**Kick-off: reusable cover for 24-well deep-well plates**

Labs that shake, incubate and freeze samples in our square-well plates need one reusable cover for all 24 wells. Adhesive film is thrown away after each use, and loose covers let wells dry out or splash into each other.

**The plate (fixed):**
- Polypropylene, footprint 127.76 x 85.48 mm, wells centred on it in a 6 by 4 grid at 18 mm pitch.
- Mouths 16.9 mm square with 1 mm corner radii. Dividers 1.1 mm thick with fully rounded tops.
- Wells hold 11 ml to the brim. Usual fill is 5 ml; an 8 ml fill leaves 10 mm free below the rims.

**Targets:**
- Stays sealed without a clamp at 5 ml fill, warmed from 20 to 37 °C.
- Keeps wells sealed in storage down to -80 °C.
- Closes by thumb, at most 35 N on any well. Opens by a gloved hand, at most 20 N.
- Stays inside the plate's footprint, because robots grip the plate's sides, and at most 2 mm above the rims, for stacking.
- Survives 25 steam cycles at 121 °C, and contact with water, buffers, ethanol and DMSO.
- Goes back on the same way round each time, so each well meets the same area of the cover.

**Business:** 100,000 a year. Works cost at most €2 each, with tooling kept modest, as this is a new line.

**Making:** we have a toolroom, machining, plastics and rubber moulding, thermoforming, prototype printing and clean packing. Outside suppliers cover die cutting, films, extrusions, metal pressings and springs.

---

**What tries to open a sealed well**

Warming from 20 to 37 °C raises the air pressure by 17/293 x 101 = 5.9 kPa, before water vapour adds its share. A mouth is about 285 mm², so 24 wells push up with 5.9 kPa x 285 mm² x 24 = 40 N. A light cover weighs well under 1 N, so a flat sheet lying on the rims lifts. With no clamp allowed, the cover has to grip each well.

The opposite case is opening. Whatever grips 24 wells must let go for 20 N at the hand.

**Plugs on a sheet that peels**

I put a plug in every mouth and join the plugs with a thin flexible sheet. The alternative is a stiff lid carrying rubber stoppers. I estimate about 19 N of wall force on the weakest plug. At a friction of 0.42 that holds 8 N, so a stiff lid pulled straight off needs about 24 x 8 = 190 N. A flexible sheet releases one line of four plugs at a time, and each lifted wall folds inward instead of sliding. I estimate 3 N a plug, or 12 N a line.

The sheet is 1 mm thick. The stacking limit would allow 2 mm, but bending stiffness rises with the cube of thickness, so every fold would be eight times as stiff.

**Rubber for steam and for the freezer**

Common styrenic thermoplastic rubbers soften and take a set at 121 °C. EPDM stands steam but turns glassy at around -55 °C. Silicone takes the steam, stays above its glass transition at -80 °C and suits the listed liquids. Common grades crystallise from about -45 °C, though, and then no longer spring out against the well. I therefore choose a dearer low-temperature grade, a phenyl silicone, which stays rubbery at -80 °C. It is 50 Shore A and unpigmented, so there is no pigment to leach.

Sheet and plugs are one piece. A separate carrier would add a joint to clean and an assembly step to pay for.

**Hollow plugs**

A solid plug is the simpler shape, but filling the pockets adds about 21.5 cm³ to a mat of 26 cm³ and makes sections 6.5 mm thick, which cure slowly. It also leaves no wall free to fold in peeling.

Each plug therefore has a pocket open at the top, 13.5 mm square and 5 mm deep. That leaves walls of about 2 mm at the grip and seal, 1.7 mm at the neck, and a closed 1.5 mm floor that ties the four walls together. The plug reaches 5.5 mm below the sheet, well inside the 10 mm left free by an 8 ml fill.

**Letting the air out before sealing**

A plug that seals as soon as it enters pumps air into the well. With 1 mm corners all the way down, it would close with 4.1 mm of push left and trap 4.1 x 285 = 1.2 ml. In the 4.5 ml of air above a 5 ml fill that is 26 kPa, or 7.4 N: nearly all the grip, before any warming.

So the plug does its jobs in sequence:

- **Lead-in.** The rounded end face is 15.4 mm across, 0.75 mm clear a side. The sides widen to 17.3 mm over the first 1.2 mm.
- **Gripping flats.** At 17.3 mm and slightly more, they are 0.2 mm a side oversize. Their corners have a 2.5 mm radius and stand about 0.3 mm clear of the well's corners, so air escapes there.
- **Corner ramp.** The radius shrinks from 2.5 to 1 mm over 1.5 mm of height. A gentle ramp is less likely to catch on a dry rim and roll up.
- **Sealing band.** It is 17.4 mm across with 1 mm corners like the well's, 0.25 mm a side oversize. It sits 1.0 to 1.5 mm under the sheet, below the rounded top of the divider.

The corners first touch with about 1.8 mm of push left. That traps 1.8 x 285 = 0.5 ml, or 11 kPa with a stiff floor. The floor bows, so the real figure should be lower.

**Room for the dividers, and a root that can fold**

Above the band the plug narrows to a 16.9 mm neck. The gap between necks is then 18 - 16.9 = 1.1 mm, the thickness of a divider, so the divider doesn't wedge the sheet. The roots have a 0.5 mm radius, which makes the channel almost round. It clears the rounded divider and leaves no sharp notch where the sheet folds. I estimate 35% strain there in peeling, which silicone bears, as it stretches by 200% or more before breaking. The sheet landing on the rims is the stop.

**Tabs inside the robot's footprint**

A tab standing up would spoil stacking, and one reaching past the plate would meet the grippers. Two flat tabs at one short end stay within a 121.5 x 80 mm outline. They project 5 mm beyond the edge between them and end 7.3 mm from the nearest necks. A 6 mm cut corner on one tab shows which way round the mat goes. Pinched halfway out, that tab is 15.5 mm wide, so 12 N gives 12/(15.5 x 1) = 0.8 MPa, low for silicone, which usually breaks above 5 MPa.

**Compression moulding**

Liquid silicone injection cycles faster but needs a dearer tool and dosing equipment. With tooling to be kept modest, I choose compression moulding at about 170 °C in hardened stainless steel. At 5 minutes a cycle, one cavity would need 8,300 press hours a year, so the tool wants several; four bring it to about 2,100.

The process shapes the part:

- The pockets have 1 degree of draft and 0.5 mm radii.
- The parting line runs round the sheet's edge, away from the seals and the sample.
- The bands strip past the steel by flexing 0.25 mm a side, so no slides are needed.
- The cavities are cut about 2.5% oversize for shrinkage.

**From press to bag**

Nothing is assembled, and the mat's only bought material is the silicone compound. The mat is moulded, stripped, trimmed of flash, post-cured flat, washed, dried, inspected for pinholes and short plugs, and packed.

**Check against the brief**

- **Sealed at 5 ml and 37 °C, no clamp:** to be tested. I estimate 13.5 kPa, or 3.8 N a plug against 8 N of dry grip, with a corner plug rising about 0.25 mm but still sealed.
- **Sealed to -80 °C:** missed. Over 100 K silicone shrinks about 2% more than the plate, which is 0.9 mm at the end wells' centres and 0.17 mm on each side of a plug. A common grade would let air in at the corner plugs from about -45 °C. The low-temperature grade still springs out, but of the band's 0.25 mm a side only 0.08 mm is left at -80 °C. The sheet's inward pull, the spread in well sizes and any set from steam can use that up. Aqueous samples are frozen by then and the plugs still grip, but this is not a gas-tight seal. Before release the bands must stand further oversize than the 17.4 mm still in the model, as far as the tool's thin steel between them allows, on thinner walls than the model still has, to keep closing under 35 N, with both sizes worked out and then tested at -80 °C.
- **Closing, 35 N a well:** to be tested. I estimate 21 N dry, and 30 N on a high-friction rim. All 24 at once would take 500 N or more, so they are pressed in turn.
- **Opening, 20 N:** to be tested; estimate 12 N. The tabs are short for gloved fingers and must grow into the 3.1 mm spare at their end before that test.
- **Footprint:** met, with 3.1 mm to spare at each end and 2.7 mm at each side.
- **Height above the rims:** 1 mm when seated, but to be tested warm. I estimate 1.25 mm at a 5 ml fill and about 2 mm, right at the limit, at 8 ml.
- **25 steam cycles:** to be tested; I expect 30 or more.
- **Liquids:** expected of silicone, but not shown for the phenyl grade, whose swelling in ethanol and DMSO must be checked with its supplier. It swells in hydrocarbons and chlorinated solvents, which the instructions must exclude.
- **Drying out and splashing:** not shown. Each well has its own plug, but silicone lets water vapour through. The loss through the 1.5 mm floors has to be worked out, and the seal tried on a shaker.
- **Same way round:** missed in part. The cut corner shows the user which way round the mat goes, but a mat turned by 180 degrees still fits. A question for the buyer to answer before release: has the plate a one-sided feature that a key on the mat could fit, or is the visible corner enough?
- **€2 and modest tooling:** not costed. One material, no assembly, hollow plugs and a tool without slides serve it; the dearer low-temperature silicone works against it. Both sums need real prices for the 30 g of compound, the press time and the tool.

Some weak spots remain. An 8 ml fill warmed to 37 °C may lift a plug by 1 mm, with little seal in hand, so such plates want a clamp, which isn't in the model yet and must itself keep to the 2 mm stacking limit. Rims must be dry. Frozen plates should be warmed to about 4 °C before peeling, since silicone stiffens in deep cold and ice can hold the plugs. The fit depends on the 16.9 mm mouth, which no standard fixes, so it must be confirmed on real plates before steel is cut. In the tool, the steel between neighbouring bands is only 0.6 mm thick and is its weakest part. Its strength under moulding pressure must be worked out before the bands grow.

design.py (build123d, millimetres) builds the pieces and their assembly, and ends with product, the parts list, where each made piece names the folder of its shop programs. Its other words: bodies: what moves as one, the first standing still; order: each copy with the way it comes from, and how far; show: about six seconds of the product at work; limbs: a latch, tab or flap that bends as part of its piece; yearly: how many are made in a year; spec: the ratings, loads, sizes and flows of such a product.

FILE: design.py
from build123d import *


# Well grid: twice the 9 mm microplate pitch
PITCH = 18
COLUMNS, ROWS = 6, 4

# Sheet: stays inside the SBS footprint of 127.76 x 85.48
LENGTH, WIDTH = 121.5, 80
SHEET = 1
CORNER_R = 3
KEY = 6  # cut corner that shows which way round the mat goes
TAB_LENGTH = 5  # the tabs' inner edges slope at 45 degrees
TAB_GAP = 37  # between the roots of the two tabs
TAB_R = 1.5

# Plugs, in silicone of 50 Shore A: they enter the square mouths of a polypropylene deep-well plate
WELL = 16.9  # the plate's mouth
PLUG_LENGTH = 5.5
NOSE, NOSE_R, LEAD = 16, 0.5, 1.2  # the lead-in that finds the well's mouth
PLUG = 17.3  # at the floor, which holds the four flats against the well for grip
VENT_R = 2.5  # below the band the corners stand clear of the well's and let the air out
INTERFERENCE = 0.5  # across the sealing band; the walls flex into the pocket to take it up
BAND_R = 1
VENT_RAMP = 1.5  # the corners fill out gently, so that a dry rim doesn't roll them up
BAND_LAND, NECK_RAMP = 0.5, 0.4
NECK_LENGTH, ROOT_R = 0.6, 0.5  # the neck leaves a round channel as wide as the plate's dividers

# Pockets: they let the plug walls yield
POCKET = 13.5
POCKET_R = 0.5
POCKET_DRAFT = 1
FLOOR = 1.5

HEIGHT = PLUG_LENGTH + SHEET
END = LENGTH / 2
BAND = WELL + INTERFERENCE
NECK_Z = PLUG_LENGTH - NECK_LENGTH
BAND_Z = NECK_Z - NECK_RAMP - BAND_LAND


def make_plug():
    """One plug, standing on its free end: lead-in, gripping flats with open corners, sealing band, neck."""
    sections = [  # height, across flats, corner radius
        (0, NOSE, VENT_R),
        (LEAD, PLUG, VENT_R),
        (BAND_Z - VENT_RAMP, BAND, VENT_R),
        (BAND_Z, BAND, BAND_R),
        (BAND_Z + BAND_LAND, BAND, BAND_R),
        (NECK_Z, WELL, BAND_R),
        (PLUG_LENGTH, WELL, BAND_R),
    ]
    with BuildPart() as plug:
        for z, across, radius in sections:
            with BuildSketch(Plane.XY.offset(z)):
                RectangleRounded(across, across, radius)
        loft(ruled=True)
        fillet(plug.edges().group_by(Axis.Z)[0], NOSE_R)
    return plug.part


def make_pocket():
    """The hollow of one plug, open at the top of the sheet."""
    with BuildPart() as pocket:
        with BuildSketch(Plane.XY.offset(HEIGHT)):
            Rectangle(POCKET, POCKET)
        extrude(amount=FLOOR - HEIGHT, taper=POCKET_DRAFT)
        fillet(pocket.edges() - pocket.edges().group_by(Axis.Z)[-1], POCKET_R)
    return pocket.part


def make_sealing_mat():
    plug, pocket = make_plug(), make_pocket()
    with BuildPart() as mat:
        # Sheet with a cut corner and two pull tabs
        with BuildSketch(Plane.XY.offset(PLUG_LENGTH)) as outline:
            Rectangle(LENGTH, WIDTH)
            chamfer(outline.vertices().group_by(Axis.X)[-1].sort_by(Axis.Y)[-1], KEY)
            with Locations((END - TAB_LENGTH / 2, 0)):
                Trapezoid(TAB_GAP + 2 * TAB_LENGTH, TAB_LENGTH, 45, rotation=90, mode=Mode.SUBTRACT)
            fillet([v for v in outline.vertices() if abs(v.Y) < WIDTH / 2 - CORNER_R], TAB_R)
            fillet([v for v in outline.vertices() if abs(v.Y) > WIDTH / 2 - CORNER_R], CORNER_R)
        extrude(amount=SHEET)
        # One hollow plug for each well
        with GridLocations(PITCH, PITCH, COLUMNS, ROWS):
            add(plug)
            add(pocket, mode=Mode.SUBTRACT)
        # Round roots, where the sheet folds in peeling
        underside = mat.faces().filter_by_position(Axis.Z, PLUG_LENGTH, PLUG_LENGTH).sort_by(SortBy.AREA)[-1]
        fillet(underside.inner_wires().edges(), ROOT_R)
    return mat.part


if __name__ == "__main__":
    assembly = Compound(children=[
        Location() * make_sealing_mat(),  # Sealing mat-1
    ])

MAT = "Sealing mat-1"
PLATE = "deep-well plate with 24 square wells"
FIRST_WEB = (COLUMNS / 2 - 1) * PITCH  # behind the four plugs next to the tabs
TAB_GRIP = [END - TAB_LENGTH / 2, -(WIDTH + TAB_GAP) / 4 - TAB_LENGTH / 2, HEIGHT - SHEET / 2]  # the middle of the full tab
PEEL_ANGLE = 90
WEIGHT = 0.3  # N
PUSH_LEAD, PUSH_FLATS, PUSH_BAND = 10, 7, 21  # N on one dry plug: over the lead-in, along the flats, with the band in
PRY = 3  # N: peeling lifts one wall of a plug, which folds inward and lets go long before the whole plug would slide
PEEL_PEAK, PEEL_LOW = ROWS * PRY, PRY  # N, as a line of plugs lets go, and between two lines
PEEL_CURVE = [point for line in range(COLUMNS - 1) for point in ([line * PITCH, PEEL_LOW], [(line + 0.5) * PITCH, PEEL_PEAK])]
PEEL_TRAVEL = (COLUMNS - 1) * PITCH

product = {
    "name": "Silicone sealing mat for 24 square wells",
    "yearly": 100000,
    "pieces": {"Sealing mat": {"folder": "sealing_mat", "material": "silicone", "finish": "translucent white silicone"}},
    "bodies": {"mat": [MAT]},
    "limbs": [{"name": "peel", "of": MAT, "box": [[FIRST_WEB, -WIDTH, -SHEET], [LENGTH, WIDTH, HEIGHT + SHEET]],
               "at": [FIRST_WEB, 0, HEIGHT - SHEET / 2], "axis": [0, -1, 0], "range": [0, PEEL_ANGLE]}],
    "order": [{"put": [MAT]}],
    "show": [{"move": {"peel": PEEL_ANGLE}, "seconds": 3}, {"move": {"peel": 0}, "seconds": 3}],
    "spec": {
        "size": [LENGTH, WIDTH, HEIGHT],
        "grams": 30,
        "mates": [],  # square deep wells have their makers' own sizes, not those of a round-well culture plate
        "wetted": [MAT],
        "meets": ["water", "ethanol", "DMSO", "autoclave"],
        "range_c": [-80, 121],
        "acts": [
            {"act": "lift", "mate": PLATE, "from": 0, "to": 50, "grip": MAT, "at": TAB_GRIP,
             "by": ["weight"], "curve": [[0, 0], [2, WEIGHT], [50, WEIGHT]], "source": "worked"},
            # Each plug in turn: the lead-in wedges, the flats slide while air escapes, the band seals and the sheet lands on the rims
            {"act": "press plug home", "mate": PLATE, "from": 0, "to": PLUG_LENGTH, "grip": MAT, "hold": PLATE,
             "at": [PITCH / 2, (PITCH - POCKET) / 2, HEIGHT], "by": ["plug friction in the well", "back pressure"],
             "curve": [[0, 0], [LEAD, 0], [LEAD + 0.5, PUSH_LEAD], [LEAD + 1, PUSH_FLATS], [BAND_Z - 0.5, PUSH_LEAD],
                       [NECK_Z, PUSH_BAND], [PLUG_LENGTH, PUSH_BAND]], "source": "worked"},
            # The first line of four plugs, then the other five lines one after another
            {"act": "seal peel", "joint": "peel", "from": 0, "to": PEEL_ANGLE, "grip": MAT, "hold": PLATE,
             "at": TAB_GRIP, "by": ["plug friction in the wells", "suction"],
             "curve": [[0, 0], [10, PEEL_PEAK], [25, PEEL_LOW], [PEEL_ANGLE, PEEL_LOW]], "source": "worked"},
            {"act": "seal peel to the end", "mate": PLATE, "from": 0, "to": PEEL_TRAVEL, "grip": MAT, "hold": PLATE,
             "at": TAB_GRIP, "by": ["plug friction in the wells", "suction"],
             "curve": [*PEEL_CURVE, [PEEL_TRAVEL, WEIGHT]], "source": "worked"},
        ],
    },
}
